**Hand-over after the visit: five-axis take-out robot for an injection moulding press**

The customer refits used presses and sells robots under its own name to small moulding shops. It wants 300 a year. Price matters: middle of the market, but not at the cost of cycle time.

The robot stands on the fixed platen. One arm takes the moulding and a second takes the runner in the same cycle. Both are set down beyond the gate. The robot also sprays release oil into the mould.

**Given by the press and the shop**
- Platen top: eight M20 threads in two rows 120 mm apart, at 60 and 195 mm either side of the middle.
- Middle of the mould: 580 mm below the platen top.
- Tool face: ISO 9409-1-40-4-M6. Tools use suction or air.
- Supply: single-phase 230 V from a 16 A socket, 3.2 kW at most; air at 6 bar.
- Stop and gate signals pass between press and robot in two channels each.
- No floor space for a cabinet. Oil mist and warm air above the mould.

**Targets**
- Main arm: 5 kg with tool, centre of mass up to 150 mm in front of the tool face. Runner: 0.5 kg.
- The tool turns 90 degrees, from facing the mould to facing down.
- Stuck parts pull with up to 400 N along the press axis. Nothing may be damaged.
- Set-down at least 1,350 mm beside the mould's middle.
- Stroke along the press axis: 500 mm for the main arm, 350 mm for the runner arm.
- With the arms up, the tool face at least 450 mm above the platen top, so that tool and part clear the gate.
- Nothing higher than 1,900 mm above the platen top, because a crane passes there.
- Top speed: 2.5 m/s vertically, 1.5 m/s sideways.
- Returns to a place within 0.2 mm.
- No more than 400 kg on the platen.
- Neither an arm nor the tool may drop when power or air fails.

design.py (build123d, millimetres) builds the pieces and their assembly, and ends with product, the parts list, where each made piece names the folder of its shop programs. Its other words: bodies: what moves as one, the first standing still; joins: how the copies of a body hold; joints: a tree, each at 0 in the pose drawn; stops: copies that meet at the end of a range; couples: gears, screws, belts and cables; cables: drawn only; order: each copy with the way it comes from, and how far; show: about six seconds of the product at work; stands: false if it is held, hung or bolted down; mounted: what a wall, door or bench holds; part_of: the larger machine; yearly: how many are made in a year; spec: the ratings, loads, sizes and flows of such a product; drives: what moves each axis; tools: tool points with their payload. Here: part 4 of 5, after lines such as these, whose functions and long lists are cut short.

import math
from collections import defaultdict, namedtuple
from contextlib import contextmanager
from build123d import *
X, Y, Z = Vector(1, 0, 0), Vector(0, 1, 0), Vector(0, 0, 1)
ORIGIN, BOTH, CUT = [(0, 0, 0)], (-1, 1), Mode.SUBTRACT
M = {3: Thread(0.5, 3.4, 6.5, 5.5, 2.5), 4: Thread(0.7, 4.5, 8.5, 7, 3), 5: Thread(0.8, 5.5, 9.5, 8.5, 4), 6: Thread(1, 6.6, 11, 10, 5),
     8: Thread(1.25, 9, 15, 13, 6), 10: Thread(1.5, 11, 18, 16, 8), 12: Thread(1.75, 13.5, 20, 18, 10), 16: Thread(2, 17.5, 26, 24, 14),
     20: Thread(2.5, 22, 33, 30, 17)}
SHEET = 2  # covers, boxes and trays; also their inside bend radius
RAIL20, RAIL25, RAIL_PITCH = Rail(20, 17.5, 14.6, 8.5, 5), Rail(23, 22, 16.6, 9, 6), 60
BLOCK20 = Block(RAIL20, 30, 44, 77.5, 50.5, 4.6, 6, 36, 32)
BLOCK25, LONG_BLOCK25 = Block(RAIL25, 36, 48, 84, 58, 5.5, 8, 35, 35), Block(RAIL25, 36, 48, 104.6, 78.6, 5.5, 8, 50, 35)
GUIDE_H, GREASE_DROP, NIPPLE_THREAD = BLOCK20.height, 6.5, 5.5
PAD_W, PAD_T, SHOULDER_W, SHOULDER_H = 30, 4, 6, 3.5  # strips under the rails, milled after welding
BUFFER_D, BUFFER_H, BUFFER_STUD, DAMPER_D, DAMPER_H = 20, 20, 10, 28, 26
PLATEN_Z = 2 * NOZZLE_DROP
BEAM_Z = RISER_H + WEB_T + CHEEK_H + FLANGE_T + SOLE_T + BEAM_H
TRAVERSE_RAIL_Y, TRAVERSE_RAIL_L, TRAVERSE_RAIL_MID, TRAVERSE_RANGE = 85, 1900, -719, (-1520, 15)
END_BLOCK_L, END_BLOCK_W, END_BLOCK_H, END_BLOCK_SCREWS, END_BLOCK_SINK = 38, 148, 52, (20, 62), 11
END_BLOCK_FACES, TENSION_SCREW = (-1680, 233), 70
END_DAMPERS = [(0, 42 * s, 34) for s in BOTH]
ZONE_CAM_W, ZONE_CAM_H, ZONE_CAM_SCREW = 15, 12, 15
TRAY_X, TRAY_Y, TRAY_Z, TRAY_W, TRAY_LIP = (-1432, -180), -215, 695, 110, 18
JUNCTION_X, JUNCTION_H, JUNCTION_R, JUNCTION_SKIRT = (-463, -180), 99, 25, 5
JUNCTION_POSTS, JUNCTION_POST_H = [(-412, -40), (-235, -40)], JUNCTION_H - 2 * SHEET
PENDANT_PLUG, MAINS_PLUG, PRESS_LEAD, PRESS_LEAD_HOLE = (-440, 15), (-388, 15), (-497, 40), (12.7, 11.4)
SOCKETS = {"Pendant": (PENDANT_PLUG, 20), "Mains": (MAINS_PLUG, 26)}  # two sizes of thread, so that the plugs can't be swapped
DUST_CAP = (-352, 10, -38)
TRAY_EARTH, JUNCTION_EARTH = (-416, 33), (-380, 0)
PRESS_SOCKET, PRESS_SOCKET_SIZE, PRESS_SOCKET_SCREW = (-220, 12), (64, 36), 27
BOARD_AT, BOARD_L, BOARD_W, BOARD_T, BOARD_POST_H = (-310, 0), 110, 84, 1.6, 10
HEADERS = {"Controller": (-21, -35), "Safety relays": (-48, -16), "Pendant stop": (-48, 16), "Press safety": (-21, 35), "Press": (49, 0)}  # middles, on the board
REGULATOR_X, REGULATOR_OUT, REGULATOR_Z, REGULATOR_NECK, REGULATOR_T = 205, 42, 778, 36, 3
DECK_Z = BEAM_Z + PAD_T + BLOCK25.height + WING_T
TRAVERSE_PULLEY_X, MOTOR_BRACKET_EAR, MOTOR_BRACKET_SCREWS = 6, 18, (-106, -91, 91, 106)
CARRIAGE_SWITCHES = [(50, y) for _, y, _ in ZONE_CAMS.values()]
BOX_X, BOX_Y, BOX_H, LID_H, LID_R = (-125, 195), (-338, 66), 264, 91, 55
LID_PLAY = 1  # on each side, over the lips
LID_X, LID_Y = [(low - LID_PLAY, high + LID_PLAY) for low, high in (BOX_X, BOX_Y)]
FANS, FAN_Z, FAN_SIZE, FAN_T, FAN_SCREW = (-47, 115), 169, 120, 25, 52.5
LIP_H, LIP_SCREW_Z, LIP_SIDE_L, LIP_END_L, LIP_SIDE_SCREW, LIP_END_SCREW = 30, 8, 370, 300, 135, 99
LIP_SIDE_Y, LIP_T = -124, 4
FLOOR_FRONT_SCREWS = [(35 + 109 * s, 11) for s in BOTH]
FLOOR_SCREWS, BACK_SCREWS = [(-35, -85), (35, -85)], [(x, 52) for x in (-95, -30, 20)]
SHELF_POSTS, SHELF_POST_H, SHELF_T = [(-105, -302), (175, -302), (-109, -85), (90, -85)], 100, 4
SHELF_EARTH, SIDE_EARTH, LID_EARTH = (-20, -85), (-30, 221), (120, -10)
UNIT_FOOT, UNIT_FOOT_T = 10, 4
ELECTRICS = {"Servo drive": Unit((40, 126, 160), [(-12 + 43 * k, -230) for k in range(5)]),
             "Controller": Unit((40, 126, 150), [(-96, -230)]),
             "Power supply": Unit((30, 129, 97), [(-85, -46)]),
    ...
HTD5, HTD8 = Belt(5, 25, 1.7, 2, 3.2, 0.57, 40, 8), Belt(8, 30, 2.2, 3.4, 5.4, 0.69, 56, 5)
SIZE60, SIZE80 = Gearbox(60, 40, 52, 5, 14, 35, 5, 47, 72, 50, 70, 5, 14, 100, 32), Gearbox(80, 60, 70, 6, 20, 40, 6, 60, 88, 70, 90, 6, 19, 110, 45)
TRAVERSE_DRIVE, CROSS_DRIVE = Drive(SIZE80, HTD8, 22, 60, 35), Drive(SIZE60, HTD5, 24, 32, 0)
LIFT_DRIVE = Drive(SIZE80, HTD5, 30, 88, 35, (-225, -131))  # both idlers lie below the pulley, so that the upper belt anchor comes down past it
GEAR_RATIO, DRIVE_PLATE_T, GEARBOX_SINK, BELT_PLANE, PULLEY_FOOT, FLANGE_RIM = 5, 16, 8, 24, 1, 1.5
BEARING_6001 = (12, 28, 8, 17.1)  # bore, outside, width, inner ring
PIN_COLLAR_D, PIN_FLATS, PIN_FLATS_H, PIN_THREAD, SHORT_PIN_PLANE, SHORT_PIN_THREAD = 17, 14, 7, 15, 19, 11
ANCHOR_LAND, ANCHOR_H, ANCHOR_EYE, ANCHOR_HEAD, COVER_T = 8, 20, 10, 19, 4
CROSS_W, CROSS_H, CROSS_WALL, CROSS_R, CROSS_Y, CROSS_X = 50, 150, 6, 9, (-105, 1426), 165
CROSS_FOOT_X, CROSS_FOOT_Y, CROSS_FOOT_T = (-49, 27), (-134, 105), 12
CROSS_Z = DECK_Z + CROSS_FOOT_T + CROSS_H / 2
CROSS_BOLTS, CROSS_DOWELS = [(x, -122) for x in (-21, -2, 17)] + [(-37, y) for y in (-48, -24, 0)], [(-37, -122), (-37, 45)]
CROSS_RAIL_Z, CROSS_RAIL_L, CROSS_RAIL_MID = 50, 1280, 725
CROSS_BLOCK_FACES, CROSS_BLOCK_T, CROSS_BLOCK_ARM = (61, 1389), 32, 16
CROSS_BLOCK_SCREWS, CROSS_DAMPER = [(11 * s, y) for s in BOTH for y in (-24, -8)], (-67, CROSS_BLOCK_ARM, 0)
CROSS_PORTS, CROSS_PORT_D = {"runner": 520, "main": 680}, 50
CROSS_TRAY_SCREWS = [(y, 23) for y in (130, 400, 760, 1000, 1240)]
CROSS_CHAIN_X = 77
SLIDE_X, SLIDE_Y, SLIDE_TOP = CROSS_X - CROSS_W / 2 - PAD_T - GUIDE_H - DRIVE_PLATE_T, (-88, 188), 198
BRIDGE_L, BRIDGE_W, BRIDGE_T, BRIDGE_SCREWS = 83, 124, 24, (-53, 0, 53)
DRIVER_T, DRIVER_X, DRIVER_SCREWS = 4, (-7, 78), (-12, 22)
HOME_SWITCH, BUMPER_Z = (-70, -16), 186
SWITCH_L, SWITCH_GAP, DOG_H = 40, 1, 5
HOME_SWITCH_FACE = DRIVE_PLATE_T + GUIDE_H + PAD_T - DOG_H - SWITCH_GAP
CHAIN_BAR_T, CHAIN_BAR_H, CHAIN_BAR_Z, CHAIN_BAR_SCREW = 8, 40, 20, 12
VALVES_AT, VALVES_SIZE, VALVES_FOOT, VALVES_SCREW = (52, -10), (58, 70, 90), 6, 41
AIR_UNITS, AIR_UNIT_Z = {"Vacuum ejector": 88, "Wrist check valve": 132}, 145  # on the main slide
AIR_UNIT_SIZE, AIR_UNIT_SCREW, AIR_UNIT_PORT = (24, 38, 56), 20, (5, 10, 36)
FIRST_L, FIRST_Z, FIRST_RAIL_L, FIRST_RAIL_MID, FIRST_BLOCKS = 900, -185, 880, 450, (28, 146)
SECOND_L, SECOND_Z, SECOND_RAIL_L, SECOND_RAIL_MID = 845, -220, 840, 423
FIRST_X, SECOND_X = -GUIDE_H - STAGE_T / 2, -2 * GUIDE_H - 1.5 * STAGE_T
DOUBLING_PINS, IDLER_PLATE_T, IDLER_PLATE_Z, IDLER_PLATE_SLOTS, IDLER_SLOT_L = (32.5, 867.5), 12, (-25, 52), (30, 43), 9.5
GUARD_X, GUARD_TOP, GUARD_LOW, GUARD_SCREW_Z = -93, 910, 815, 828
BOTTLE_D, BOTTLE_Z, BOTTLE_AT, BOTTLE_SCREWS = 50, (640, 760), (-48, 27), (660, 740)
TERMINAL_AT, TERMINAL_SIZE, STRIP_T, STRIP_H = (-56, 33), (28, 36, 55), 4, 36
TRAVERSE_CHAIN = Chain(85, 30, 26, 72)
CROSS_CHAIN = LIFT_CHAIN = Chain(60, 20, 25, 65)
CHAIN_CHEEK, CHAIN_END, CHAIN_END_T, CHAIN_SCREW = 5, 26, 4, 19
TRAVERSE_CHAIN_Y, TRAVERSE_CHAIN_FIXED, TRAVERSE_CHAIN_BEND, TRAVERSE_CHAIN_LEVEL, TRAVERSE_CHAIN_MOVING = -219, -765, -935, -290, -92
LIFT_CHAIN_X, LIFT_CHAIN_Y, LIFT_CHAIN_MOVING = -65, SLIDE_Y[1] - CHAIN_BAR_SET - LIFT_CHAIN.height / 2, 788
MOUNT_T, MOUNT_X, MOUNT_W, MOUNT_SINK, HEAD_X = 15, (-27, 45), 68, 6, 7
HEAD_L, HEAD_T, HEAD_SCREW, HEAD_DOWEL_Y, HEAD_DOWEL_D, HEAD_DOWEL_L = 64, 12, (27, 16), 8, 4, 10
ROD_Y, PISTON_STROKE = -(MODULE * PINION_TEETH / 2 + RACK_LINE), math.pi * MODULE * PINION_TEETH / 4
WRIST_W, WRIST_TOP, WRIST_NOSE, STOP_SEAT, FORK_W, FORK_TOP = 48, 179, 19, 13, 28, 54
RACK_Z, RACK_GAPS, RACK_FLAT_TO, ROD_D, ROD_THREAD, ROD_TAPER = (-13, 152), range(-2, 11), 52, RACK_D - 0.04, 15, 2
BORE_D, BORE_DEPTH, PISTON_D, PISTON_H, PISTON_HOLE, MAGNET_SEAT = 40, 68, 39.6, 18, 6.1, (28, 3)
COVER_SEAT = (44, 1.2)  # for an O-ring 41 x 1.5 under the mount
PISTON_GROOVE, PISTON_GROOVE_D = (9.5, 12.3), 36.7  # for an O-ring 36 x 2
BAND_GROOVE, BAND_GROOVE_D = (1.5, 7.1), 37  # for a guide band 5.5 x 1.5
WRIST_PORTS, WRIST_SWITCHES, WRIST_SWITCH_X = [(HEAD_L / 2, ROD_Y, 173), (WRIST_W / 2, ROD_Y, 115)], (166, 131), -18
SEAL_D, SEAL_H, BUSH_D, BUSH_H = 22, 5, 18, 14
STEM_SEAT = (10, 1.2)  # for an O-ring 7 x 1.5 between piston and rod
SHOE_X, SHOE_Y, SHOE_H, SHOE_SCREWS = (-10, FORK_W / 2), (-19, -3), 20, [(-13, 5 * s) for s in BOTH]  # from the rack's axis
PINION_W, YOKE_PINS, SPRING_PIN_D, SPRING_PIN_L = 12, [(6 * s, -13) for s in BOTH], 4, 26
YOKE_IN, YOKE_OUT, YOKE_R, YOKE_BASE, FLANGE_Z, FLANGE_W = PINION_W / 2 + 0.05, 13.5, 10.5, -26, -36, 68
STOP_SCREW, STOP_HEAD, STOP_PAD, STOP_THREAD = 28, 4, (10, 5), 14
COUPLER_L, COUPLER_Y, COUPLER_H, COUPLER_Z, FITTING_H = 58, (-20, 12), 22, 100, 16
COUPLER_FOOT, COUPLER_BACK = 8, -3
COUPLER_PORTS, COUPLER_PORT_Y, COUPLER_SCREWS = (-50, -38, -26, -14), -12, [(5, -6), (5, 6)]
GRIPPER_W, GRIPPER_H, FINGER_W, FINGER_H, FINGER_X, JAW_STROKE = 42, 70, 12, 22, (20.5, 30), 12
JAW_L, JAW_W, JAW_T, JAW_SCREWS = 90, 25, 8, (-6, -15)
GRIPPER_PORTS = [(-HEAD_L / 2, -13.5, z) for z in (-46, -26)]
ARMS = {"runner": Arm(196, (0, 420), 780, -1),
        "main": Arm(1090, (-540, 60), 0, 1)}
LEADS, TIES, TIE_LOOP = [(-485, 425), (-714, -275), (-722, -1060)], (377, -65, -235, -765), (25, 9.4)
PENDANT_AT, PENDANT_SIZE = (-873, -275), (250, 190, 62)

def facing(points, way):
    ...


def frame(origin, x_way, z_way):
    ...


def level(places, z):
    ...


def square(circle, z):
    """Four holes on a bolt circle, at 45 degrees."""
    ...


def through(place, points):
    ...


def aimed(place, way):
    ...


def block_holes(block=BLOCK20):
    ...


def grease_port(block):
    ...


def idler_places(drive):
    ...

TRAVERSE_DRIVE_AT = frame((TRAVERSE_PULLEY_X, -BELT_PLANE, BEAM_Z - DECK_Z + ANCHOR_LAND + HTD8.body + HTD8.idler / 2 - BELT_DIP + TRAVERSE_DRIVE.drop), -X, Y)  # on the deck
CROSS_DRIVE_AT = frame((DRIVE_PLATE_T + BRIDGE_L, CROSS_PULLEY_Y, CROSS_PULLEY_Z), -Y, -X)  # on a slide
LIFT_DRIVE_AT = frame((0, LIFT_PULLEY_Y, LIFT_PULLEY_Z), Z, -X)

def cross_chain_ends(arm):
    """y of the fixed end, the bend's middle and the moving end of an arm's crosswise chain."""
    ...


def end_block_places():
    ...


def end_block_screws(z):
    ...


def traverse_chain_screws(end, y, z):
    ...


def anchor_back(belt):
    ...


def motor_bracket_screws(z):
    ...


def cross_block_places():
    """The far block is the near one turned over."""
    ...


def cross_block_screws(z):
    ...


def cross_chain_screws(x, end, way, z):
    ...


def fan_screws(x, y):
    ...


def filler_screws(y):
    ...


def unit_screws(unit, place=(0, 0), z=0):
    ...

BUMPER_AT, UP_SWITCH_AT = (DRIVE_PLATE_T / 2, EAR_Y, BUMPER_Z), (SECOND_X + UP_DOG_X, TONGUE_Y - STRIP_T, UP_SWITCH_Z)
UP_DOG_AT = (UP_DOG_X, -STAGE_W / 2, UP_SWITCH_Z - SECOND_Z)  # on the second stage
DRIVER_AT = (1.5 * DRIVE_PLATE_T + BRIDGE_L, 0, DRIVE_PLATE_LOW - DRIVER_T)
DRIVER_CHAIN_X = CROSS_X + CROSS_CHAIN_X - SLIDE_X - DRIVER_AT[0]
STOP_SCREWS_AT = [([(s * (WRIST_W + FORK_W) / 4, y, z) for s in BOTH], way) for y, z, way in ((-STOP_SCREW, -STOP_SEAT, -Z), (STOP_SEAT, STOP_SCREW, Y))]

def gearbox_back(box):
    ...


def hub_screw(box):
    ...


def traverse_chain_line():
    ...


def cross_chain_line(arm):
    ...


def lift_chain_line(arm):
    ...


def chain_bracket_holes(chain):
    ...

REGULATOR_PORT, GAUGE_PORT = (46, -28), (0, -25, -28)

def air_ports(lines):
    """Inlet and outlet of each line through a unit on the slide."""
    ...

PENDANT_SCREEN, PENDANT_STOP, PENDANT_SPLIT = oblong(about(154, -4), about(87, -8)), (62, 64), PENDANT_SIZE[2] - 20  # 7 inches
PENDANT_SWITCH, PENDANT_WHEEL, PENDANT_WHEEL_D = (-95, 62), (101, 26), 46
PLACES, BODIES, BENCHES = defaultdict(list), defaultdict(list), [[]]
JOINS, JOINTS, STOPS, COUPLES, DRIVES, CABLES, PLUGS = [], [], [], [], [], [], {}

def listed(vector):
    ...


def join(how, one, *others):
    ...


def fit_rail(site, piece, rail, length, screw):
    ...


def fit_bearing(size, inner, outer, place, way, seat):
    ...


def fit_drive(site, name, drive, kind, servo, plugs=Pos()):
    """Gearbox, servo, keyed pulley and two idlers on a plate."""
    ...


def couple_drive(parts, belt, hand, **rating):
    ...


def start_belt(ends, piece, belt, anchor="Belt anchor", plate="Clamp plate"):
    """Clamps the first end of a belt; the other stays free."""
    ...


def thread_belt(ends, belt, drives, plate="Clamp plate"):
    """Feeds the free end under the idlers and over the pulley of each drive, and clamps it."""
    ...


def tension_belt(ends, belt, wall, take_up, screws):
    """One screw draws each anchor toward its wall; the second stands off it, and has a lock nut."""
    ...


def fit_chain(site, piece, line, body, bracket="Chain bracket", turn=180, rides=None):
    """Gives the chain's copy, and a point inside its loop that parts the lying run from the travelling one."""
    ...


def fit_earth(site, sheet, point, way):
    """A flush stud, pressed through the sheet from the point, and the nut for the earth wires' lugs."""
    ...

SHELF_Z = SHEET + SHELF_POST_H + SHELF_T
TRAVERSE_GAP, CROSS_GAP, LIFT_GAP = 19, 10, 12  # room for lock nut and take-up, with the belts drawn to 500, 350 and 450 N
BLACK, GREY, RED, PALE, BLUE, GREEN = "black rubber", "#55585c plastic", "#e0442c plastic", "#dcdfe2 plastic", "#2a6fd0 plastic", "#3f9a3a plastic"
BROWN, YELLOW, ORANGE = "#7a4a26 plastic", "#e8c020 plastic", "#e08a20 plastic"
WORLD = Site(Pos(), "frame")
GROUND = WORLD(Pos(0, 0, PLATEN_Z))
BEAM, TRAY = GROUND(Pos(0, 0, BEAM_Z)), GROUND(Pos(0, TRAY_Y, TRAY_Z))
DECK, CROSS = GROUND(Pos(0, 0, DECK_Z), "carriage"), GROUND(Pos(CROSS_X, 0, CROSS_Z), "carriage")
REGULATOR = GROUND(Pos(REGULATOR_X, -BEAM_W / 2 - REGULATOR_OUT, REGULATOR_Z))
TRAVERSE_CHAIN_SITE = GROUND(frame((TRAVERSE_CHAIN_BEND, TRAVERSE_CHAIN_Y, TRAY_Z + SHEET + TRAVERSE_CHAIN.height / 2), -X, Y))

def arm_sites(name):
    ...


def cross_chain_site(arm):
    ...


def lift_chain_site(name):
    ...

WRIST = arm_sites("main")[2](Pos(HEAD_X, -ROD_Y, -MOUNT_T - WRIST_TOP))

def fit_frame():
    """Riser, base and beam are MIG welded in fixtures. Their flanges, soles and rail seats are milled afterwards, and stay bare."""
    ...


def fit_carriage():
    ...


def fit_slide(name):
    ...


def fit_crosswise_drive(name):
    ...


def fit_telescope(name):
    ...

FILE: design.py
def fit_wrist():
    rod, flip = WRIST(Pos(0, ROD_Y, 0), "wrist piston"), WRIST(body="tool flange")
    bore, axle, half, crown = rod(body=WRIST.body), frame((0, 0, 0), -Y, X), WRIST_W / 2, rod(Pos(0, 0, RACK_Z[1]))
    with WRIST.bench("wrist", -Z, 40):
        housing = WRIST.put("Wrist cylinder")
        join("press", housing, bore.put("Rod bush", Pos(0, 0, FORK_TOP), -Z, 100), bore.put("Rod seal", Pos(0, 0, WRIST_TOP - BORE_DEPTH - SEAL_H), travel=80))
        rack = rod.put("Wrist rack", way=-Z, travel=190)  # plain end first, so that no tooth passes the seal
        with crown.bench("piston", Z, 50):
            piston = crown.put("Wrist piston")
            crown.put("Stem seal", Pos(0, 0, STEM_SEAT[1] / 2), -Z)
            crown.put("Piston seal", Pos(0, 0, sum(PISTON_GROOVE) / 2))
            crown.put("Guide band", Pos(0, 0, BAND_GROOVE[0]), "wound")
            join("glue", piston, crown.put("Piston magnet", Pos(0, 0, PISTON_H - MAGNET_SEAT[1])))
        crown.screws(6, 30, [(0, 0, PISTON_H)], Z, lock=True)
        bore.put("Rack shoe", way=-Y, travel=30)  # greased, and set against the rack before its screws are tightened
        bore.screws(5, 20, [(half, y, z) for y, z in SHOE_SCREWS], X, lock=True)
        stops = []
        for points, way in STOP_SCREWS_AT:
            heads = [Vector(point) + way * (-YOKE_BASE - STOP_SEAT - STOP_PAD[1] - STOP_HEAD) for point in points]
            WRIST.each("Stop nut", points, way, 5)
            screws = WRIST.each("Stop screw", heads, way, STOP_THREAD + 5)
            pads = WRIST.each("Stop pad", [head + way * STOP_HEAD for head in heads], way, 10)
            for screw, pad in zip(screws, pads):
                join("glue", screw, pad)
            stops.append(pads[0])
        with flip.bench("yoke and pinion", Y, 70):
            flange, pinion = flip.put("Tool flange"), flip.put("Wrist pinion", axle)
            for pin in flip.each("Spring pin", [(-SPRING_PIN_L / 2, y, z) for y, z in YOKE_PINS], X, 40):
                join("press", pin, flange, pinion)
        shaft = flip.put("Wrist shaft", axle, X, 70)
        races = [fit_bearing(6001, flip, WRIST, facing([(s * (half - BEARING_6001[2]), 0, 0)], s * X)[0], s * X, housing) for s in BOTH]
        join("press", shaft, flange, *races)
        for s in BOTH:
            flip.each("Circlip", [(s * half, 0, 0)], s * X, 15)
        bore.put("Cover seal", Pos(0, 0, WRIST_TOP - COVER_SEAT[1] / 2))
        for port in WRIST_PORTS:
            WRIST.put("Flow control", frame(port, -Y, X), X)
        block = WRIST(Pos(-half, ROD_Y, COUPLER_Z))
        block.put("Coupler block", way=-X)
        block.screws(4, 16, [(-COUPLER_FOOT, y, z) for y, z in COUPLER_SCREWS], -X)
        block.each("Push-in fitting", [(x, COUPLER_PORT_Y, COUPLER_H / 2) for x in COUPLER_PORTS], Z, 10)
        block.each("Tool air coupler", [(x, COUPLER_PORT_Y, -COUPLER_H / 2) for x in COUPLER_PORTS[:2]], -Z, 10)
        # One nozzle for each half of the mould; the outer one sprays past the wrist
        block.step([block.copy("Spray nozzle", frame((x, COUPLER_PORT_Y, -COUPLER_H / 2), s * Y, -Z)) for x, s in zip(COUPLER_PORTS[2:], (1, -1))], -Z, 10)
        for z in WRIST_SWITCHES:
            WRIST.put("Cylinder switch", Pos(WRIST_SWITCH_X, ROD_Y - half, z), -Y)
            WRIST.screws(3, 10, [(WRIST_SWITCH_X, ROD_Y - half - 5, z - 6)], -Y)
    WRIST.joint("wrist", "hinge", flip.body, X, range=[0, 90])
    STOPS.extend({"joint": "wrist", "at": angle, "between": [flange, pad]} for angle, pad in zip((0, 90), stops))
    bore.joint("wrist piston", "slide", rod.body, -Z, (0, 0, FORK_TOP), range=[0, PISTON_STROKE])
    COUPLES.append({"follows": "wrist", "drive": "wrist piston", "ratio": 90 / PISTON_STROKE, "between": [pinion, rack]})
    # At 5 and 6 bar: 14 and 17 N m toward the mould, and 12.4 and 14.9 N m on the way back
    DRIVES.append({"joint": "wrist piston", "by": [housing, piston], "rated": 620, "peak": 750, "speed": 60})


def fit_gripper():
    body = arm_sites("runner")[2](Pos(HEAD_X, 0, -MOUNT_T))
    hands = [body(Pos(0, 0, -GRIPPER_H) * Rot(0, 0, turn), f"runner jaw {k}") for k, turn in ((1, 0), (2, 180))]
    with body.bench("runner gripper", -Z, 40):
        case, *fingers = body.step([body.copy("Runner gripper")] + [hand.copy("Gripper finger") for hand in hands], Z)
        for hand in hands:
            hand.put("Runner jaw", Pos(FINGER_X[0], 0, -1), -Z)
            hand.screws(4, 16, [(FINGER_X[1], 0, z - 1) for z in JAW_SCREWS], X, lock=True)
            hand(body=body.body).joint(hand.body, "slide", hand.body, -X, range=[0, JAW_STROKE])
        body.each("Push-in fitting", GRIPPER_PORTS, -X, 10)
    COUPLES.append({"follows": "runner jaw 2", "drive": "runner jaw 1", "ratio": 1, "between": fingers[::-1], "unit": True})
    DRIVES.append({"joint": "runner jaw 1", "by": [case, fingers[0]], "rated": 100, "peak": 120, "speed": 60})

def fit_box_floor():
    with DECK.bench("box floor", -Y, 200):
        join("press", DECK.put("Box floor"), *DECK.each("Clinch nut", [(x, BOX_Y[0] + 2 * SHEET, z) for x, z in FLOOR_FRONT_SCREWS], Y))
    DECK.screws(6, 12, level(FLOOR_SCREWS, SHEET), Z, "Button")
    DECK.each("Shelf post", level(SHELF_POSTS, SHEET), Z)
    DECK.each("Nut M6", level(SHELF_POSTS[:2], 0), -Z)


def fit_traverse():
    ends = [BEAM(frame((END_BLOCK_FACES[1] - anchor_back(HTD8) - TRAVERSE_GAP, 0, 0), -X, Z)), BEAM(Pos(END_BLOCK_FACES[0] + anchor_back(HTD8), 0, 0))]
    belt = start_belt(ends, "Traverse belt", HTD8, "Traverse anchor", "Traverse clamp plate")
    fit_carriage()
    for k, place in enumerate(end_block_places(), 1):
        with BEAM.bench(f"traverse end block {k}", Z, 70):
            BEAM(place).put("Traverse end block")
            BEAM(place).each("Damper", END_DAMPERS, X)
        BEAM(place).screws(10, 50, end_block_screws(END_BLOCK_H - END_BLOCK_SINK), Z)
    fit_box_floor()
    with DECK.bench("traverse drive", Z, 120):
        DECK.put("Motor bracket")
        parts = fit_drive(DECK(TRAVERSE_DRIVE_AT), "traverse", TRAVERSE_DRIVE, "Traverse", "Brake servo 750", Rot(0, 0, 90))
    DECK.screws(8, 35, motor_bracket_screws(MOTOR_BRACKET_EAR), Z)
    thread_belt(ends, HTD8, [parts], "Traverse clamp plate")
    tension_belt(ends[::-1], HTD8, END_BLOCK_L, TRAVERSE_GAP, (50, TENSION_SCREW))
    chain, at = fit_chain(TRAVERSE_CHAIN_SITE, "Traverse chain", traverse_chain_line(), DECK.body, "Wide chain bracket", 0, DECK.body)
    GROUND.screws(4, 6, traverse_chain_screws(TRAVERSE_CHAIN_FIXED, TRAVERSE_CHAIN_Y, TRAY_Z), -Z, "Button")
    DECK.screws(4, 6, traverse_chain_screws(TRAVERSE_CHAIN_MOVING, TRAVERSE_CHAIN_Y, 0), -Z, "Button")
    WORLD.joint("traverse", "slide", DECK.body, X, at, range=list(TRAVERSE_RANGE), flexes=chain)
    couple_drive(parts, belt, 1, rated=400, peak=500, speed=1750)


def fit_crosswise():
    pads = [CROSS(frame((-CROSS_W / 2, CROSS_RAIL_MID, s * CROSS_RAIL_Z), -s * Y, -X)) for s in BOTH]
    with CROSS.bench("crosswise beam", Z, 40):  # the pads and the foot are milled after welding
        tube = CROSS.put("Crosswise beam")
        join("weld", tube, *[pad.put("Crosswise pad") for pad in pads], DECK.put("Crosswise foot", Pos(CROSS_X, 0, 0), -Z), CROSS.put("Crosswise end plate", Pos(0, CROSS_Y[1], 0), Y))
    DECK.screws(8, 35, [(CROSS_X + x, y, CROSS_FOOT_T) for x, y in CROSS_BOLTS], Z)
    for pad in pads:
        fit_rail(pad(Pos(0, 0, PAD_T)), "Crosswise rail", RAIL20, CROSS_RAIL_L, 20)
    CROSS.screws(5, 10, [(-CROSS_W / 2, arm.y + HOME_SWITCH[0], HOME_SWITCH[1]) for arm in ARMS.values()], -X)  # their heads are the dogs of the home switches
    for name in ARMS:
        fit_slide(name)
    for k, place in enumerate(cross_block_places(), 1):
        with CROSS.bench(f"crosswise end block {k}", Z, 130):
            CROSS(place).put("Crosswise end block")
            CROSS(place).each("Damper", [CROSS_DAMPER], Y)
    CROSS.screws(8, 30, cross_block_screws(CROSS_H / 2 + 2 * ANCHOR_EYE), Z, lock=True)
    drives = {name: fit_crosswise_drive(name) for name in ARMS}
    ends = [CROSS(frame((0, y + way * (anchor_back(HTD5) + gap), CROSS_H / 2), way * Y, Z)) for y, way, gap in zip(CROSS_BLOCK_FACES, (1, -1), (0, CROSS_GAP))]
    belt = start_belt(ends, "Crosswise belt", HTD5)
    thread_belt(ends, HTD5, drives.values())
    tension_belt(ends, HTD5, CROSS_BLOCK_T, CROSS_GAP, (45, 55))
    tray = CROSS(Pos(CROSS_W / 2, 0, -CROSS_H / 2))
    tray.put("Crosswise tray", way=X)
    tray.screws(5, 10, [(SHEET, y, z) for y, z in CROSS_TRAY_SCREWS], X, "Button")
    for name, arm in ARMS.items():
        couple_drive(drives[name], belt, 1, rated=300, peak=400, speed=1200)
        CROSS.each("Port grommet", [(CROSS_W / 2 - CROSS_WALL, CROSS_PORTS[name], 0)], X, 20)
        chain, at = fit_chain(cross_chain_site(arm), f"{name.title()} crosswise chain", cross_chain_line(arm), f"{name} slide")
        tray.screws(4, 6, cross_chain_screws(CROSS_CHAIN_X - CROSS_W / 2, cross_chain_ends(arm)[0], arm.way, 0), -Z, "Button")
        arm_sites(name)[0](Pos(DRIVER_AT)).screws(4, 8, cross_chain_screws(DRIVER_CHAIN_X, -arm.way * BRIDGE_W / 2, arm.way, DRIVER_T), Z, "Button")
        WORLD(body=DECK.body).joint(f"{name} crosswise", "slide", f"{name} slide", Y, at, range=list(arm.reach), flexes=chain)
        fit_telescope(name)


def fit_control_box():
    (left, right), (front, back), middle = BOX_X, BOX_Y, sum(BOX_X) / 2
    rims = [("Side lip", LIP_SIDE_SCREW, Pos(left, LIP_SIDE_Y, BOX_H) * Rot(0, 0, -90)), ("Side lip", LIP_SIDE_SCREW, Pos(right, LIP_SIDE_Y, BOX_H) * Rot(0, 0, 90)),
            ("End lip", LIP_END_SCREW, Pos(middle, front, BOX_H)), ("End lip", LIP_END_SCREW, Pos(middle, back, BOX_H) * Rot(0, 0, 180))]
    with DECK.bench("control box", Z, 220):
        walls, side, panel = DECK.put("Box walls"), DECK.put("Box side", way=X), DECK.put("Box back", way=Y)
        lips = [DECK(rim).put(piece, Pos(0, SHEET, 0), travel=30) for piece, _, rim in rims]
        join("weld", walls, side, panel, *lips[::2])  # seams by TIG, lips by spot welds
        join("weld", side, panel, lips[1])
        join("weld", panel, lips[3])
        join("press", panel, *DECK.each("Clinch nut", filler_screws(back - SHEET), -Y))
        fit_earth(DECK, side, (right, *SIDE_EARTH), -X)
        for x in FANS:
            DECK.put("Fan", frame((x, front + SHEET, FAN_Z), X, Y), Y)
            DECK.screws(4, 12, fan_screws(x, front), -Y, "Button")
    DECK.screws(6, 12, level(BACK_SCREWS, SHEET), Z, "Button")
    DECK.screws(4, 6, [(x, front, z) for x, z in FLOOR_FRONT_SCREWS], -Y, "Button")
    DECK.put("Box filler", Pos(0, back, 0), -X, 100)
    DECK.screws(4, 6, filler_screws(back + SHEET), Y, "Button")
    with DECK.bench("shelf", Z, 200):
        DECK.put("Shelf", Pos(0, 0, SHELF_Z - SHELF_T))
        DECK.screws(4, 12, level([SHELF_EARTH], SHELF_Z - SHELF_T), -Z)  # the shelf's earth stud
        DECK.each("Nut M4", level([SHELF_EARTH], SHELF_Z), Z)
        for piece, unit in ELECTRICS.items():
            DECK.step([DECK.copy(piece, Pos(*place, SHELF_Z)) for place in unit.places], Z)
            DECK.screws(4, 8, [point for place in unit.places for point in unit_screws(unit, place, SHELF_Z + UNIT_FOOT_T)], Z, "Button")
    DECK.screws(6, 12, level(SHELF_POSTS, SHELF_Z), Z, "Button")
    with DECK.bench("lid", Z, 60):
        lid = DECK.put("Box lid", Pos(0, 0, BOX_H))
        join("weld", lid, *[DECK.put("Lid end", Pos(0, y, BOX_H), way) for y, way in ((LID_Y[0], -Y), (LID_Y[1] - SHEET, Y))])
        fit_earth(DECK, lid, (*LID_EARTH, BOX_H + LID_H), -Z)
    for _, screw, rim in rims:
        DECK(rim).screws(4, 8, [(s * screw, -LID_PLAY, LIP_SCREW_Z) for s in BOTH], -Y, "Button")


def lead_line():
    ties = [(a[0] + (b[0] - a[0]) * (z - a[1]) / (b[1] - a[1]), z) for a, b in zip(LEADS, LEADS[1:]) for z in TIES if b[1] < z < a[1]]
    return sorted(LEADS + ties, key=lambda point: -point[1])


def fit_junction_cover():
    with TRAY.bench("junction cover", [Z * 84, Y * -150]):
        cover = TRAY.put("Junction cover")
        join("weld", cover, *[TRAY.put("Junction side", Pos(0, s * (TRAY_W - SHEET - 1) / 2, 0), s * Y) for s in BOTH])
        fit_earth(TRAY, cover, (*JUNCTION_EARTH, JUNCTION_H), -Z)
    TRAY.screws(4, 8, level(JUNCTION_POSTS, JUNCTION_H), Z, "Button")
    TRAY.step([TRAY.copy(f"{name} plug", Pos(*place, -3)) for name, (place, _) in SOCKETS.items()], -Z, 30)
    TRAY.put("Dust cap", Pos(DUST_CAP), -Z)
    pendant = WORLD(frame((*PENDANT_AT, PENDANT_SIZE[1] / 2), -Y, -X))
    back, bezel, screen = [pendant.put(piece) for piece in ("Pendant", "Pendant bezel", "Pendant screen")]
    join("snap", back, bezel)
    join("glue", bezel, screen)
    pendant.put("Stop button", Pos(*PENDANT_STOP, PENDANT_SIZE[2]))
    pendant.put("Mode switch", Pos(*PENDANT_SWITCH, PENDANT_SIZE[2]))
    join("press", bezel, pendant.put("Jog wheel", Pos(*PENDANT_WHEEL, PENDANT_SIZE[2] - 12)))
    for (x, z), (low_x, low_z) in zip(lead_line(), lead_line()[1:]):
        if z in TIES:
            up = Vector(x - low_x, 0, z - low_z)
            GROUND.put("Cable tie", frame((x, TRAY_Y + MAINS_PLUG[1], z), Y.cross(up), up), "tied")


for fit in (fit_frame, fit_traverse, fit_crosswise, fit_control_box, fit_junction_cover):
    fit()


# ---------------------------------------------------------------- Cables and hoses

def bends(site, corners, d):
    """Points and directions along straight runs joined by bends of at least three diameters' radius."""
    points = [site.point(corner) for corner in corners]
    runs = [b - a for a, b in zip(points, points[1:])]
    room = [run.length * (0.98 if k in (0, len(runs) - 1) else 0.49) for k, run in enumerate(runs)]
    marks = [(points[0], runs[0])]
    for k, (point, a, b) in enumerate(zip(points[1:], runs, runs[1:])):
        back = min(4.5 * d * math.tan(math.radians(a.get_angle(b)) / 2) + 2, room[k], room[k + 1])
        marks += [(point - a.normalized() * back, a), (point + b.normalized() * back, b)]
    return [[site.body, listed(point), listed(way.normalized())] for point, way in marks + [(points[-1], runs[-1])]]


def in_chain(site, moving, line, lane):
    """Points of a cable inside an energy chain, from its fixed end on."""
    lower, bend = [edge.length for edge in line.order_edges()[:2]]
    marks = [lower + bend * k / 4 for k in range(5)] + [(lower + bend + line.length) / 2]
    marks += [line.length - line.order_edges()[-1].length + 5] * (len(line.edges()) > 3)
    return [[moving, listed(site.point(line @ (s / line.length) + Z * lane)), listed(site.way(line % (s / line.length)))] for s in marks]


def cable(d, finish, *legs):
    CABLES.append({"d": d, "finish": finish, "through": [mark for leg in legs for mark in (bends(*leg, d) if isinstance(leg, tuple) else leg)]})


def hop(a, b, z):
    return [tuple(a), (tuple(a)[0], tuple(a)[1], z), (tuple(b)[0], tuple(b)[1], z), tuple(b)]


def terminal(name, k, copy=0, aside=0):
    """The k-th of four terminals or plugs on top of a unit, on the deck."""
    (wide, long, high), (x, y) = ELECTRICS[name].size, ELECTRICS[name].places[copy]
    along = (k - 1.5) * max(wide, long) / 4
    return (x + aside, y + along, SHELF_Z + high) if long > wide else (x + along, y + aside, SHELF_Z + high)


def local(site, point):
    return tuple((site.place.inverse() * Pos(point)).position)


def header(name, x=0, y=0):
    """A place on one of the relay board's plugs, on the tray."""
    return BOARD_AT[0] + HEADERS[name][0] + x, BOARD_AT[1] + HEADERS[name][1] + y, BOARD_POST_H + BOARD_T + 8


def lay_supply():
    """From the press to the junction box and the regulator, and through the traverse chain."""
    run, plug, port = SHEET + TRAVERSE_CHAIN.height / 2, TRAY_Z - 49, REGULATOR_Z + REGULATOR_PORT[1]
    y, floor = TRAY_Y + PENDANT_PLUG[1], 5 - PLATEN_Z
    red, thin, mains = [[(x + aside, y, z) for x, z in lead_line()] for aside in (-8, 0.5, 8.5)]
    cable(9, RED, (GROUND, [(PENDANT_PLUG[0], y, plug), (PENDANT_PLUG[0], y, 615), *red, (red[-1][0], y, floor + 45), (PENDANT_AT[0], y, floor + 45)]))
    cable(8, BLACK, (GROUND, [(MAINS_PLUG[0], y, plug), (MAINS_PLUG[0], y, 620), *mains, (mains[-1][0], y, floor)]))
    fork = (-420, PRESS_LEAD[1], 25)
    cable(7.2, BLACK, (TRAY, hop(header("Press safety"), (-375, PRESS_LEAD[1], 0), 62)[:3] + [fork, (*PRESS_LEAD, 25), (*PRESS_LEAD, -170)]
                       + [local(TRAY, GROUND.point(point)) for point in thin + [(thin[-1][0], y, floor)]]))
    cable(5, BLACK, (TRAY, hop(header("Press safety", 8), header("Press", 0, 10), 52)))  # the ten signal cores of that lead
    for name, aside, over in (("Press", (0, -10), 45), ("Press safety", (15, 0), 64)):
        cable(5, GREY, (TRAY, hop((PRESS_SOCKET[0], PRESS_SOCKET[1] + aside[1] / 2, 16), header(name, *aside), over)))
    cable(5, YELLOW, (TRAY, hop((*PENDANT_PLUG, SHEET + 22), header("Pendant stop"), 78)))  # the stop button's four contacts
    cable(3, GREEN, (TRAY, hop((*MAINS_PLUG, SHEET + 22), (TRAY_EARTH[0] + 3, TRAY_EARTH[1] - 2, SHEET + 3), 45)))
    cable(3, GREEN, (TRAY, hop((TRAY_EARTH[0] - 3, TRAY_EARTH[1] - 2, SHEET + 3), (JUNCTION_EARTH[0] + 3.5, JUNCTION_EARTH[1], JUNCTION_H - SHEET - 3), 65)))
    cable(2, BLACK, (TRAY, [(MAINS_PLUG[0] + 16, MAINS_PLUG[1], -2), (*DUST_CAP[:2], -6), (*DUST_CAP[:2], DUST_CAP[2] + 19)]))
    cable(10, PALE, (REGULATOR, [(REGULATOR_PORT[0], 0, REGULATOR_PORT[1]), (95, 0, REGULATOR_PORT[1]), (275, 0, -210), (465, 0, -600), (525, 0, -900), (525, 0, floor - REGULATOR_Z)]))
    air = [local(TRAY, GROUND.point(point)) for point in ((REGULATOR_X - REGULATOR_PORT[0], -152, port), (110, -152, port), (40, -135, 738), (-560, -135, 738), (-640, -195, 724))]
    for d, finish, lane, start, turn, end, over in ((8, GREY, -26, hop(header("Controller"), (-395, -30, 0), 58)[:3], -440, terminal("Controller", 1), 298),
                                                    (7, YELLOW, -17, hop(header("Safety relays"), (-410, -21, 0), 54)[:3], -445, terminal("Safety relay", 0), 338),
                                                    (8, BLACK, -8, [(MAINS_PLUG[0] - 7, MAINS_PLUG[1] - 7, run)], -418, terminal("Circuit breaker", 0), 312),
                                                    (8, RED, 4, [(PENDANT_PLUG[0] - 9, PENDANT_PLUG[1] - 4.5, run)], -470, terminal("Controller", 2), 298),
                                                    (10, PALE, 24, air, -700, terminal("Air manifold", 0), 215)):
        y = TRAVERSE_CHAIN_Y + lane
        inside = hop((-46, y, run), end, over)
        inside[2:2] = [(-46, end[1] + 10, over)] * (finish is PALE)  # the hose goes round the drives
        cable(d, finish, (TRAY, start + [(x, y - TRAY_Y, run) for x in (turn, TRAVERSE_CHAIN_FIXED)]), in_chain(TRAVERSE_CHAIN_SITE, DECK.body, traverse_chain_line(), lane),
              (DECK, [(TRAVERSE_CHAIN_MOVING, y, run)] + inside))


def lay_control_box():
    def wire(d, finish, a, b, over):
        cable(d, finish, (DECK, hop(terminal(*a), terminal(*b), over)))

    live, neutral, plus, minus, bus, brakes, torque_off = -0.25, -0.05, 0.15, 0.35, 0.7, 1, 1.3  # a drive's terminals
    for s, row, finish in zip(BOTH, (live, neutral), (BROWN, BLUE)):  # single cores of 2.5 mm2, and of 1.5 mm2 to the 24 V supply
        wire(3.6, finish, ("Circuit breaker", 3, 0, 8 * s), ("Mains filter", 0, 0, 8 * s), 204 + 3 * s)
        wire(3.6, finish, ("Mains filter", 3, 0, 8 * s), ("Contactor", 0, 0, 8 * s), 228 + 3 * s)
        wire(3, finish, ("Mains filter", 2, 0, 8 * s), ("Power supply", 0, 0, 4 * s), 230 + 3 * s)
        wire(3.6, finish, ("Contactor", 3, 0, 8 * s), ("Servo drive", row, 0, -8), 324 + 3 * s)
    for k, row, finish in ((1, plus, RED), (2, minus, BLACK)):
        wire(3, finish, ("Braking resistor", k), ("Servo drive", row, 0, -8), 284 + 4 * k)
    for k in range(4):  # from drive to drive
        for d, finish, row in ((3.6, BROWN, live), (3.6, BLUE, neutral), (3.6, RED, plus), (3.6, BLACK, minus), (4, GREY, bus), (5, ORANGE, brakes), (4, YELLOW, torque_off)):
            wire(d, finish, ("Servo drive", row, k, 3), ("Servo drive", row, k + 1, -3), 286)
    wire(5, ORANGE, ("Power supply", 1, 0, -5), ("Controller", 0, 0, -8), 308)
    wire(5, ORANGE, ("Power supply", 1, 0, 5), ("Servo drive", brakes, 0, -9), 304)
    wire(3, GREY, ("Controller", 0, 0, 8), ("Servo drive", bus, 0, -9), 284)
    for k in range(2):  # the stop relay and the gate relay
        wire(4, ORANGE, ("Power supply", 3, 0, 8 * k - 4), ("Safety relay", 3, k), 236 + 6 * k)
        wire(3, GREY, ("Safety relay", 1, k), ("Controller", 3, 0, 8 + 5 * k), 274)
    wire(5, YELLOW, ("Safety relay", 0.3, 0, -3), ("Safety relay", 0.3, 1, 3), 228)  # the gate's four cores
    wire(4, YELLOW, ("Safety relay", 1.8), ("Safety relay", 1.8, 1), 226)  # their delayed contacts in series
    wire(4, YELLOW, ("Safety relay", 2.2, 1), ("Contactor", 2), 250)
    wire(4, YELLOW, ("Safety relay", 0, 1, -3), ("Servo drive", torque_off, 4, 6), 292)
    wire(3, GREY, ("Pressure switch", 2.8), ("Controller", 2, 0, 11), 318)
    wire(4, BLUE, ("Air manifold", 1), ("Pressure switch", 1), 160)
    (x, y), wall, lug = SHELF_EARTH, BOX_X[1] - SHEET - 3, SHELF_Z + 3
    cable(4, GREEN, (DECK, hop(terminal("Circuit breaker", 0, 0, -6), (x - 4, y, lug), 195)))  # the mains lead's earth core, which passes the breaker by
    cable(3, GREEN, (DECK, [(x + 4, y, lug), (x + 4, y, 180), (130, y, 180), (150, SIDE_EARTH[0], SIDE_EARTH[1] - 3.5), (wall, SIDE_EARTH[0], SIDE_EARTH[1] - 3.5)]))
    cable(3, GREEN, (DECK, [(wall, SIDE_EARTH[0], SIDE_EARTH[1] + 3.5), (40, SIDE_EARTH[0], 262), (40, 30, 290), (LID_EARTH[0] - 3.5, LID_EARTH[1], 320),
                            (LID_EARTH[0] - 3.5, LID_EARTH[1], BOX_H + LID_H - SHEET - 3)]))
    for x in FANS:
        for s, finish in zip(BOTH, (RED, BLACK)):
            cable(2, finish, (DECK, hop((x + 2 * s, BOX_Y[0] + 16, FAN_Z + FAN_SIZE / 2), terminal("Power supply", 2, 0, math.copysign(5, x) + 2 * s), 334)))
    for k, (x, y) in enumerate(CARRIAGE_SWITCHES):
        top = BEAM_Z - DECK_Z + ZONE_CAM_H + SWITCH_GAP + SWITCH_L
        cable(3, GREY, (DECK, [(x, y, top), (x, y, 40)] + hop((128, y - 22, 40), terminal("Controller", 3, 0, -4 - 5 * k), 280)))
    for k, plug in enumerate(PLUGS["traverse"]):
        x, y, z = local(DECK, plug)
        cable(6, (BLACK, GREY)[k], (DECK, [(x, y, z), (100 + 30 * k, y, z)] + hop((132 + 10 * k, -135, z), terminal("Servo drive", 3 - k), 298 + 7 * k)))


def lay_slide(name, drives, beam_lane):
    """Two motor cables, two encoder cables, signals and air: through the crosswise beam and the arm's chain."""
    arm, slide, port = ARMS[name], arm_sites(name)[0], CROSS_PORTS[name]
    (fixed, _, _), low, island = cross_chain_ends(arm), CROSS_FOOT_T + SHEET + CROSS_CHAIN.height / 2, SLIDE_TOP + 15
    sources = [terminal("Servo drive", plug, drive) for drive in drives for plug in (3, 2)] + [terminal("Controller", 3, 0, 5 * arm.way), terminal("Air manifold", 2.5 + arm.way / 2)]
    plugs = PLUGS[f"{name} vertical"] + PLUGS[f"{name} crosswise"]
    for k, (source, finish) in enumerate(zip(sources, (BLACK, GREY, BLACK, GREY, GREY, BLUE))):
        lane, z = 8 * (k - 2.5), CROSS_Z - DECK_Z + 6.2 * (k - 2.5)
        x, high = CROSS_X + CROSS_CHAIN_X + lane, DRIVER_AT[2] - CROSS_CHAIN.height / 2
        feed = hop(source, (beam_lane, 7 * k - 156, z), 300 + 4 * k if k < 5 else 190) + [(beam_lane, port, z), (x, port, z), (x, port + 50 * arm.way, low), (x, fixed, low)]
        rise = (x - SLIDE_X, -92 * arm.way, high)
        end = hop(rise, local(slide, plugs[k]), 232) if k < 4 else hop(rise, (rise[0], 25 * k - 122, island), island)[:3] + [(VALVES_AT[0] + VALVES_SIZE[0] / 2, 25 * k - 122, island)]
        cable(6, finish, (DECK, feed), in_chain(cross_chain_site(arm), slide.body, cross_chain_line(arm), lane * arm.way), (slide, [(rise[0], -arm.way * BRIDGE_W / 2, high)] + end))
    (home_y, home_z), (up_x, _, up_z), left = HOME_SWITCH, UP_SWITCH_AT, VALVES_AT[0] - VALVES_SIZE[0] / 2
    tail = UP_DOG_AT[1] - DOG_H - SWITCH_GAP - SWITCH_L
    cable(3, GREY, (slide, [(HOME_SWITCH_FACE - SWITCH_L, home_y, home_z), (-16, home_y, home_z), (-16, home_y, island), (left, -35, island)]))
    cable(3, GREY, (slide, [(up_x, tail, up_z), (up_x, tail - 16, up_z), (-22, tail - 2, up_z), (-22, tail - 2, island + 8), (left, -35, island + 8)]))


def down_the_stage(x, y, out, reach):
    """Over the top of the second stage, down one of its voids, and out of the window."""
    return [(x, y, GUARD_TOP - 22 + x), (x, y, out), (reach, y, out)]


def lay_arm(name, *lines):
    """From the valve island through the hanging chain; a line with ports passes a unit on the slide first."""
    slide, _, second = arm_sites(name)
    for k, (finish, end, *ports) in enumerate(lines):
        lane, y = 7 * (k - (len(lines) - 1) / 2), LIFT_CHAIN_Y
        x, z = VALVES_AT[0] + lane, SLIDE_TOP + 22
        drop, past, inlet, low = -54 - 7 * k, y + 6 + 4.2 * k, SECOND_X + LIFT_CHAIN_X - lane, CHAIN_BAR_Z + 48 + 4.2 * k
        feed = [(x, VALVES_AT[1] + VALVES_SIZE[1] / 2, z), (x, past, z)]
        if ports:
            cable(4, finish, (slide, [feed[0], (x, 42, z), (*ports[0][:2], z), ports[0]]))
            feed = [ports[1], (*ports[1][:2], z), (-6, past, z)]
        feed += [(drop, past, z), (drop, past, low), (inlet, y, low), (inlet, y, CHAIN_BAR_Z)]
        rise = [(LIFT_CHAIN_X - lane, y - 2 * LIFT_CHAIN.radius, high) for high in (LIFT_CHAIN_MOVING, end[0][2])]
        cable(4, finish, (slide, feed), in_chain(lift_chain_site(name), second.body, lift_chain_line(ARMS[name]), lane), (second, rise + end))


def lay_arms():
    (slide, _, main), runner, (box_x, box_z) = arm_sites("main"), arm_sites("runner")[2], TERMINAL_AT
    signals = (GREY, down_the_stage(-6, 13.5, 55, box_x + TERMINAL_SIZE[0] / 2))
    fittings = [local(main, WRIST.point(x - WRIST_W / 2, ROD_Y + COUPLER_PORT_Y, COUPLER_Z + COUPLER_H / 2 + FITTING_H)) for x in COUPLER_PORTS]
    controls = [local(main, WRIST.point(x + 9, y - 20, z)) for x, y, z in WRIST_PORTS]
    ejector, checks = [[through(Pos(DRIVE_PLATE_T, y, AIR_UNIT_Z), line) for line in air_ports(count)] for count, y in enumerate(AIR_UNITS.values(), 1)]
    flip = [(BLACK, down_the_stage(x, -17, out, -36) + [(-36, -48, out - 12), (end[0], -48, end[2]), end], *ports) for x, out, end, ports in zip((1, 6), (46, 38), controls, checks)]
    tool = [(BLACK, down_the_stage(x, COUPLER_PORT_Y, out, end[0]) + [end], *ports) for x, out, end, ports in zip((-6, -1), (70, 58), fittings, ejector + [[]])]
    neck = (BOTTLE_AT[0] - 4, BOTTLE_AT[1] + 20)
    lay_arm("main", *tool, signals, *flip, (BLACK, [(neck[0] - 7, neck[1], GUARD_TOP - 50), (neck[0] - 7, neck[1], BOTTLE_Z[1])]))
    x, y, z = DRIVE_PLATE_T + AIR_UNIT_SIZE[0] + 4, AIR_UNITS["Vacuum ejector"], SLIDE_TOP + 14
    cable(3, GREY, (slide, [(x, y, AIR_UNIT_Z + 12), (x, y, z), (x, VALVES_AT[1] + VALVES_SIZE[1] / 2, z)]))  # the vacuum switch
    for x, out, end in zip((0, 6), (48, 38), fittings[2:]):  # silicone to the two nozzles
        cable(4, PALE, (main, [(neck[0] + x, neck[1], z) for z in (BOTTLE_Z[1], GUARD_TOP - 22 + x)] + down_the_stage(x, 13.5, out, x - 38) + [(x - 38, 13.5, -5), (end[0], end[1], -45), end]))
    ports = [(HEAD_X + x - FITTING_H, y, z - MOUNT_T) for x, y, z in GRIPPER_PORTS]
    lay_arm("runner", signals, *[(BLACK, down_the_stage(x, end[1], out, reach) + [(reach, *end[1:]), end]) for x, out, reach, end in zip((-3, 3), (56, 42), (-68, -60), ports)])
    under = box_z - TERMINAL_SIZE[2] / 2
    switches = [(main, local(main, WRIST.point(WRIST_SWITCH_X - 4, ROD_Y - WRIST_W / 2 - 2.5, z))) for z in WRIST_SWITCHES] + [(runner, (HEAD_X - HEAD_L / 2, -4, -45))]
    for k, (site, start) in enumerate(switches):
        x = box_x - 3 - 2 * k
        for s, finish in zip(BOTH, (GREY, BLACK)):
            cable(1.6, finish, (site, [Vector(point) + Y * (0.8 * s) for point in (start, (x, *start[1:]), (x, 6, under - 15), (x, 6, under))]))


lay_supply()
lay_control_box()
lay_slide("main", (1, 2), CROSS_X - 7)
lay_slide("runner", (3, 4), CROSS_X + 7)
lay_arms()


# ---------------------------------------------------------------- List of pieces

S235, DC01, C45, AL, EXTRUDED = "mild steel S235", "steel DC01", "steel C45", "aluminium 6061-T6", "aluminium 6063-T6"
WHITE, ZINC, ANODISED, DARK, BLACKENED = "#eceff4 paint", "zinc steel", "aluminium", "#1c1d20 paint", "blackened steel"
MADE = [(S235, WHITE, ["Riser foot", "Riser web", "Riser rib", "Riser head", "Base foot", "Base cheek", "Base web", "Nose web", "Base top", "Traverse beam", "Tray bracket",
                       "Traverse pad", "Beam sole", "Crosswise beam", "Crosswise pad", "Crosswise foot", "Crosswise end plate"]),
        (DC01, WHITE, ["Beam cap", "Beam cap side", "Chain tray", "Junction cover", "Junction side", "Crosswise tray", "Box walls", "Box side", "Box back", "Box floor", "Side lip", "End lip",
                       "Box filler", "Box lid", "Lid end"]),
        ("aluminium 5052-H32", WHITE, ["Arm cover", "Hose guard"]),
        (DC01, ZINC, ["Regulator bracket", "Shelf", "Chain driver", "Terminal bracket", "Switch bracket"]),
        (S235, ZINC, ["Nut bar", "Home cam", "Zone cam", "Clamp plate", "Traverse clamp plate", "Chain bar", "Idler plate", "Stage catch", "Runner jaw"]),
        (C45, BLACKENED, ["Idler pin", "Short idler pin", "Wrist shaft"]),
        ("alloy steel 42CrMo4", BLACKENED, ["Wrist pinion"]),
        (C45, "chrome", ["Wrist rack"]),
        ("phosphor bronze", "bronze", ["Rack shoe"]),
        (AL, "#1c1d20 anodised aluminium", ["Saddle", "Traverse end block", "Crosswise end block", "Stage stop", "Coupler block"]),
        (AL, ANODISED, ["Idler", "Traverse idler", "Belt anchor", "Traverse anchor", "Motor bracket", "Main slide", "Runner slide", "Stop lug", "Bridge", "Drive plate", "Slide clamp", "Stage cap",
                        "Stage clamp", "Head mount", "Wrist piston"]),
        (AL, "#1f3d28 anodised aluminium", ["Wrist cylinder", "Tool flange"]),
        (EXTRUDED, "#e2e2de anodised aluminium", ["First stage", "Second stage"]),
        ("FR4", "#1d6b3a plastic", ["Relay board"])]
PIECES = {name: {"folder": name.lower().replace(" ", "_"), "material": material, "finish": finish} for material, finish, names in MADE for name in names}


def bought(name, what, finish=None, grams=None, **more):
    PIECES[name] = {key: value for key, value in dict(bought=what, finish=finish, grams=grams, **more).items() if value}


def threads(size, points, way, depth, male=False, pitch=None):
    """Threads that run from a face, which looks along way, into the piece; or studs that stand on it."""
    return [{"male": male, "d": size, "pitch": pitch or M[size].pitch, "from": listed(point), "to": listed(Vector(point) + way * (depth if male else -depth))} for point in points]


for name, length in (("Idler pin", PIN_THREAD), ("Short idler pin", SHORT_PIN_THREAD)):
    PIECES[name]["threads"] = threads(10, [(0, 0, -3)], -Z, length - 3, True)
PIECES["Wrist cylinder"]["threads"] = [thread for points, way in STOP_SCREWS_AT for thread in threads(6, points, way, 12)]
PIECES["Idler plate"]["threads"] = threads(10, ORIGIN, -Y, IDLER_PLATE_T)
for name, place, drive in [("Motor bracket", TRAVERSE_DRIVE_AT, TRAVERSE_DRIVE), ("Drive plate", CROSS_DRIVE_AT, CROSS_DRIVE)] + [
        (f"{name.title()} slide", LIFT_DRIVE_AT, LIFT_DRIVE) for name in ARMS]:
    PIECES[name]["threads"] = threads(10, through(place, idler_places(drive)), aimed(place, Z), DRIVE_PLATE_T)
for name in PLACES:
    kind, _, size = name.partition(" screw ")
    if size or name.startswith("Nut M"):
        bought(name, {"Cap": "ISO4762 ", "Button": "ISO7380 "}[kind] + size.split()[0] if size else "ISO4032 " + name[4:])
bought("Platen bolt", "ISO4762 M20x50", hosted=True)
bought("Tension screw", "socket cap screw M8 x 70, class 8.8, threaded up to its head", ZINC, material=C45, threads=threads(8, ORIGIN, -Z, TENSION_SCREW, True))
bought("Dowel", "ISO2338 8x20")
bought("Head dowel", "ISO2338 4x10")
bought("Diamond pin", "diamond locating pin 8 m6 x 20, hardened", "steel", material="tool steel O1")
bought("Clinch nut", "CLINCH M4")
bought("Earth stud", "STUD M4x12")
bought("Bore circlip", "bore circlip DIN 472 28 x 1.2, groove 29.4 x 1.3", BLACKENED, material="spring steel", flexible=True)
bought("Switch nut", "ISO4035 M8x1")
bought("Circlip", "shaft circlip DIN 471 12 x 1, groove 11.5 x 1.1", BLACKENED, material="spring steel", flexible=True)
bought("Spring pin", "slotted spring pin ISO 8752 4 x 26, heavy duty", BLACKENED, material="spring steel")
STOP_UNIT = "stop screw M6 x 14, hexagon head, with a polyurethane pad 10 x 5 of 90 Shore A"
bought("Stop screw", STOP_UNIT, ZINC, material=C45, threads=threads(6, ORIGIN, -Z, STOP_THREAD, True))
bought("Stop pad", STOP_UNIT, BLACK, material="TPU")
bought("Stop nut", "ISO4035 M6")
bought("Cable tie", "cable tie 4.8 x 100", "white plastic", material="PA6", flexible=True)
bought("Board post", "STANDOFF M3x10")
bought("Junction post", f"hexagon spacer M4 x {JUNCTION_POST_H}, female both ends", ZINC, threads=threads(4, ORIGIN, -Z, 12) + threads(4, [(0, 0, JUNCTION_POST_H)], Z, 12))

bought("Shelf post", f"hexagon spacer M6 x {SHELF_POST_H}, male and female", ZINC, threads=threads(6, ORIGIN, -Z, 12, True) + threads(6, [(0, 0, SHELF_POST_H)], Z, 12))
bought("Buffer", "rubber buffer 20 x 20 with M6 stud", BLACK, 14, material="rubber NBR", threads=threads(6, ORIGIN, -Z, BUFFER_STUD, True))
bought("Damper", "elastomer profile damper 28 x 26 with M6 screw, stroke 12, 30 J, 42 J in an emergency", BLACK, 16, material="TPU", threads=threads(6, ORIGIN, -Z, BUFFER_STUD, True))
bought("Cord grip", "strain relief bushing, hole 12.7 x 11.4, round cord 7.2", "black plastic", material="PA6")
bought("Port grommet", "rubber grommet for a 50 mm hole", BLACK, material="rubber")
for ring in ("inner", "outer"):
    bought(f"Bearing 6001 {ring} ring", "BEARING 6001")
for guide, rails, blocks in ((f"25, low, {TRAVERSE_RAIL_L} long, 26.5 kN; one long carriage, 32.7 kN", {"Traverse rail": 3.21 * TRAVERSE_RAIL_L},
                              {"Traverse block": (BLOCK25, 420), "Long traverse block": (LONG_BLOCK25, 570)}),
                             (f"20, standard, {CROSS_RAIL_L} long, 17.8 kN", {"Crosswise rail": 2.21 * CROSS_RAIL_L}, {"Crosswise block": (BLOCK20, 300)}),
                             (f"20, standard, {FIRST_RAIL_L} and {SECOND_RAIL_L} long, 17.8 kN", {"Lift rail": 2.21 * FIRST_RAIL_L, "Second lift rail": 2.21 * SECOND_RAIL_L},
                              {"Lift block": (BLOCK20, 300)})):
    for name, grams in rails.items():
        bought(name, f"profile rail and carriage {guide}", "steel", round(grams))
    for name, (block, grams) in blocks.items():
        bought(name, f"profile rail and carriage {guide}", BLACKENED, grams,
               threads=threads(block.rail.screw, level(block_holes(block), block.height), Z, block.thread) + threads(6, [grease_port(block)], -X, 7.5))
for name, form, grams in (("Grease nipple", "A, straight", 3.1), ("Angled grease nipple", "C, 90 degrees", 8.3)):
    bought(name, f"grease nipple M6, DIN 71412 {form}", ZINC, grams, threads=threads(6, ORIGIN, -Z, NIPPLE_THREAD, True))
bought("Grease fitting", "grease fitting M6, long", "brass", 12, threads=threads(6, ORIGIN, -Z, 5, True))
for box, grams, torque in ((SIZE60, 900, 40), (SIZE80, 2100, 110)):
    what = f"planetary gearbox, size {box.size}, ratio {GEAR_RATIO}, {torque} N m, sealed, with reinforced output bearings"
    bought(f"Gearbox {box.size}", what, ANODISED, 0.7 * grams,
           threads=threads(box.screw, square(box.circle, -GEARBOX_SINK), Z, 10) + threads(box.motor_screw, square(box.motor_circle, gearbox_back(box)), -Z, 12))
    bought(f"Gearbox {box.size} output", what, "steel", 0.2 * grams, threads=threads(box.screw, [(0, 0, box.reach - GEARBOX_SINK)], Z, 19))
    bought(f"Gearbox {box.size} input", what, "steel", 0.1 * grams, threads=threads(4, [Vector(hub_screw(box)) - Y * 4.75], Y, 12))
    bought(f"End washer M{box.screw}", f"shaft end washer for M{box.screw}, {box.shaft + 8} x 2", ZINC)
for name, what, grams in (("Servo 400", "400 W, 1.27 N m, 2.8 A", 1300), ("Brake servo 750", "750 W, 2.4 N m, 4.4 A, brake 24 V 3.2 N m", 3600)):
    what = f"AC servo motor 230 V {what}, 3000 rpm, with 17-bit encoder"
    bought(name, what, DARK, 0.75 * grams)
    bought(f"{name} rotor", what, "steel", 0.25 * grams)
for name, drive in (("Traverse", TRAVERSE_DRIVE), ("Crosswise", CROSS_DRIVE), ("Main", LIFT_DRIVE), ("Runner", LIFT_DRIVE)):
    kind, cords = f"HTD {drive.belt.pitch}M, {drive.belt.width} wide", "glass" if drive.belt is HTD8 else "high-flex steel"
    bought(f"{name} pulley", f"timing pulley {kind}, {drive.teeth} teeth, bore {drive.gearbox.shaft} with keyway", ANODISED, material=AL)
    bought(f"{name} belt bight", f"open timing belt {kind}, {cords} cords", BLACK, material="rubber", flexible=True)
for name, bight in (("Traverse", "Traverse"), ("Crosswise", "Crosswise"), ("Lift", "Main")):
    PIECES[f"{name} belt"] = PIECES[f"{bight} belt bight"]
bought("Doubling belt", "endless timing belt HTD 5M, 25 wide, 1800 long", BLACK, material="rubber", flexible=True)
CHAINS = {"Traverse chain": (TRAVERSE_CHAIN, traverse_chain_line())}
for name, arm in ARMS.items():
    CHAINS |= {f"{name.title()} crosswise chain": (CROSS_CHAIN, cross_chain_line(arm)), f"{name.title()} lift chain": (LIFT_CHAIN, lift_chain_line(arm))}
for name, (chain, line) in CHAINS.items():
    bought(name, f"energy chain {chain.width} x {chain.height}, R{chain.radius}, {line.length:.0f} long", "black plastic", material="PA6-GF30")
for name, chain in (("Wide chain bracket", TRAVERSE_CHAIN), ("Chain bracket", CROSS_CHAIN)):
    bought(name, f"steel end bracket with strain relief comb, for an energy chain {chain.width} x {chain.height}", BLACKENED, material=DC01,
           threads=threads(4, chain_bracket_holes(chain), -Y, CHAIN_END_T))
for name, what, finish, grams in (("Servo drive", "servo drive 230 V 750 W, 5.5 A, 17 A peak, with DC link terminals, brake output and safe torque off", DARK, 900),
                                  ("Controller", "five-axis robot controller 24 V 15 W, 32 inputs, 32 outputs", GREY, 700),
                                  ("Power supply", "switching power supply 230 V to 24 V, 4.5 A, 108 W", ANODISED, 340), ("Mains filter", "mains filter 250 V 20 A", ZINC, 300),
                                  ("Braking resistor", "braking resistor 50 ohm 200 W, aluminium case", ANODISED, 520), ("Circuit breaker", "circuit breaker 230 V C16, two poles", PALE, 220),
                                  ("Contactor", "contactor 25 A, coil 24 V 3 W", PALE, 350), ("Safety relay", "safety relay 24 V 4 W, two channels, two instant and two delayed contacts", YELLOW, 235),
                                  ("Air manifold", "air manifold, push-in, one 10 mm inlet, two 6 mm outlets and one of 4", ANODISED, 100),
                                  ("Pressure switch", "air pressure switch 24 V, set to 4 bar", GREY, 40)):
    bought(name, what, finish, grams)
bought("Fan", "cabinet fan 120 x 25, 24 V 4 W, with M4 inserts", "black plastic", 160, threads=threads(4, [(a * FAN_SCREW, b * FAN_SCREW, 0) for a in BOTH for b in BOTH], -Z, FAN_T))
bought("Proximity switch", "inductive proximity switch M8 x 1, 24 V, range 2 mm", "chrome", 15, threads=threads(8, ORIGIN, Z, SWITCH_L, True, 1))
for name, poles, finish, grams in (("Pendant", "12 poles, 24 V 5 A", DARK, 40), ("Mains", "two poles and earth, 250 V 25 A", ZINC, 90)):
    size = SOCKETS[name][1]
    bought(f"{name} socket", f"round panel socket M{size} x 1, {poles}, keyed", "chrome", 0.7 * grams, threads=threads(size, ORIGIN, -Z, 14, True, 1))
    bought(f"{name} socket nut", f"panel nut M{size} x 1", "chrome", threads=threads(size, ORIGIN, -Z, 3, pitch=1))
    bought(f"{name} plug", f"round cable plug M{size} x 1, {poles}, keyed, with cord grip", finish, grams, threads=threads(size, ORIGIN, Z, 9, pitch=1))
bought("Dust cap", "dust cap for a round socket, on a cord", BLACK, material="rubber")
bought("Press socket", "rectangular panel socket, 24 poles, 24 V, with cover", GREY, 80)  # beside the fixed lead, for a press that is plugged in
for name, finish, grams in (("Filter regulator", "#b9bcc0 paint", 300), ("Regulator knob", DARK, 20), ("Filter bowl", PALE, 60), ("Gauge", DARK, 50), ("Gauge dial", "white plastic", 2)):
    bought(name, "filter regulator G1/4, 0.5 to 8.5 bar, with gauge and 10 mm push-in fittings", finish, grams)
PIECES["Filter regulator"]["threads"] = threads(REGULATOR_NECK, ORIGIN, Z, 20, True, 1.5) + threads(10, [GAUGE_PORT], -Y, 10, pitch=1) + threads(40, [(0, 0, -54)], -Z, 8, True, 1.5)
PIECES["Filter bowl"]["threads"] = threads(40, [(0, 0, -54)], Z, 10, pitch=1.5)
PIECES["Gauge"]["threads"] = threads(10, ORIGIN, -Z, 8, True, 1)
bought("Regulator nut", "panel nut M36 x 1.5", "black plastic", 8, threads=threads(REGULATOR_NECK, ORIGIN, -Z, 8, pitch=1.5))
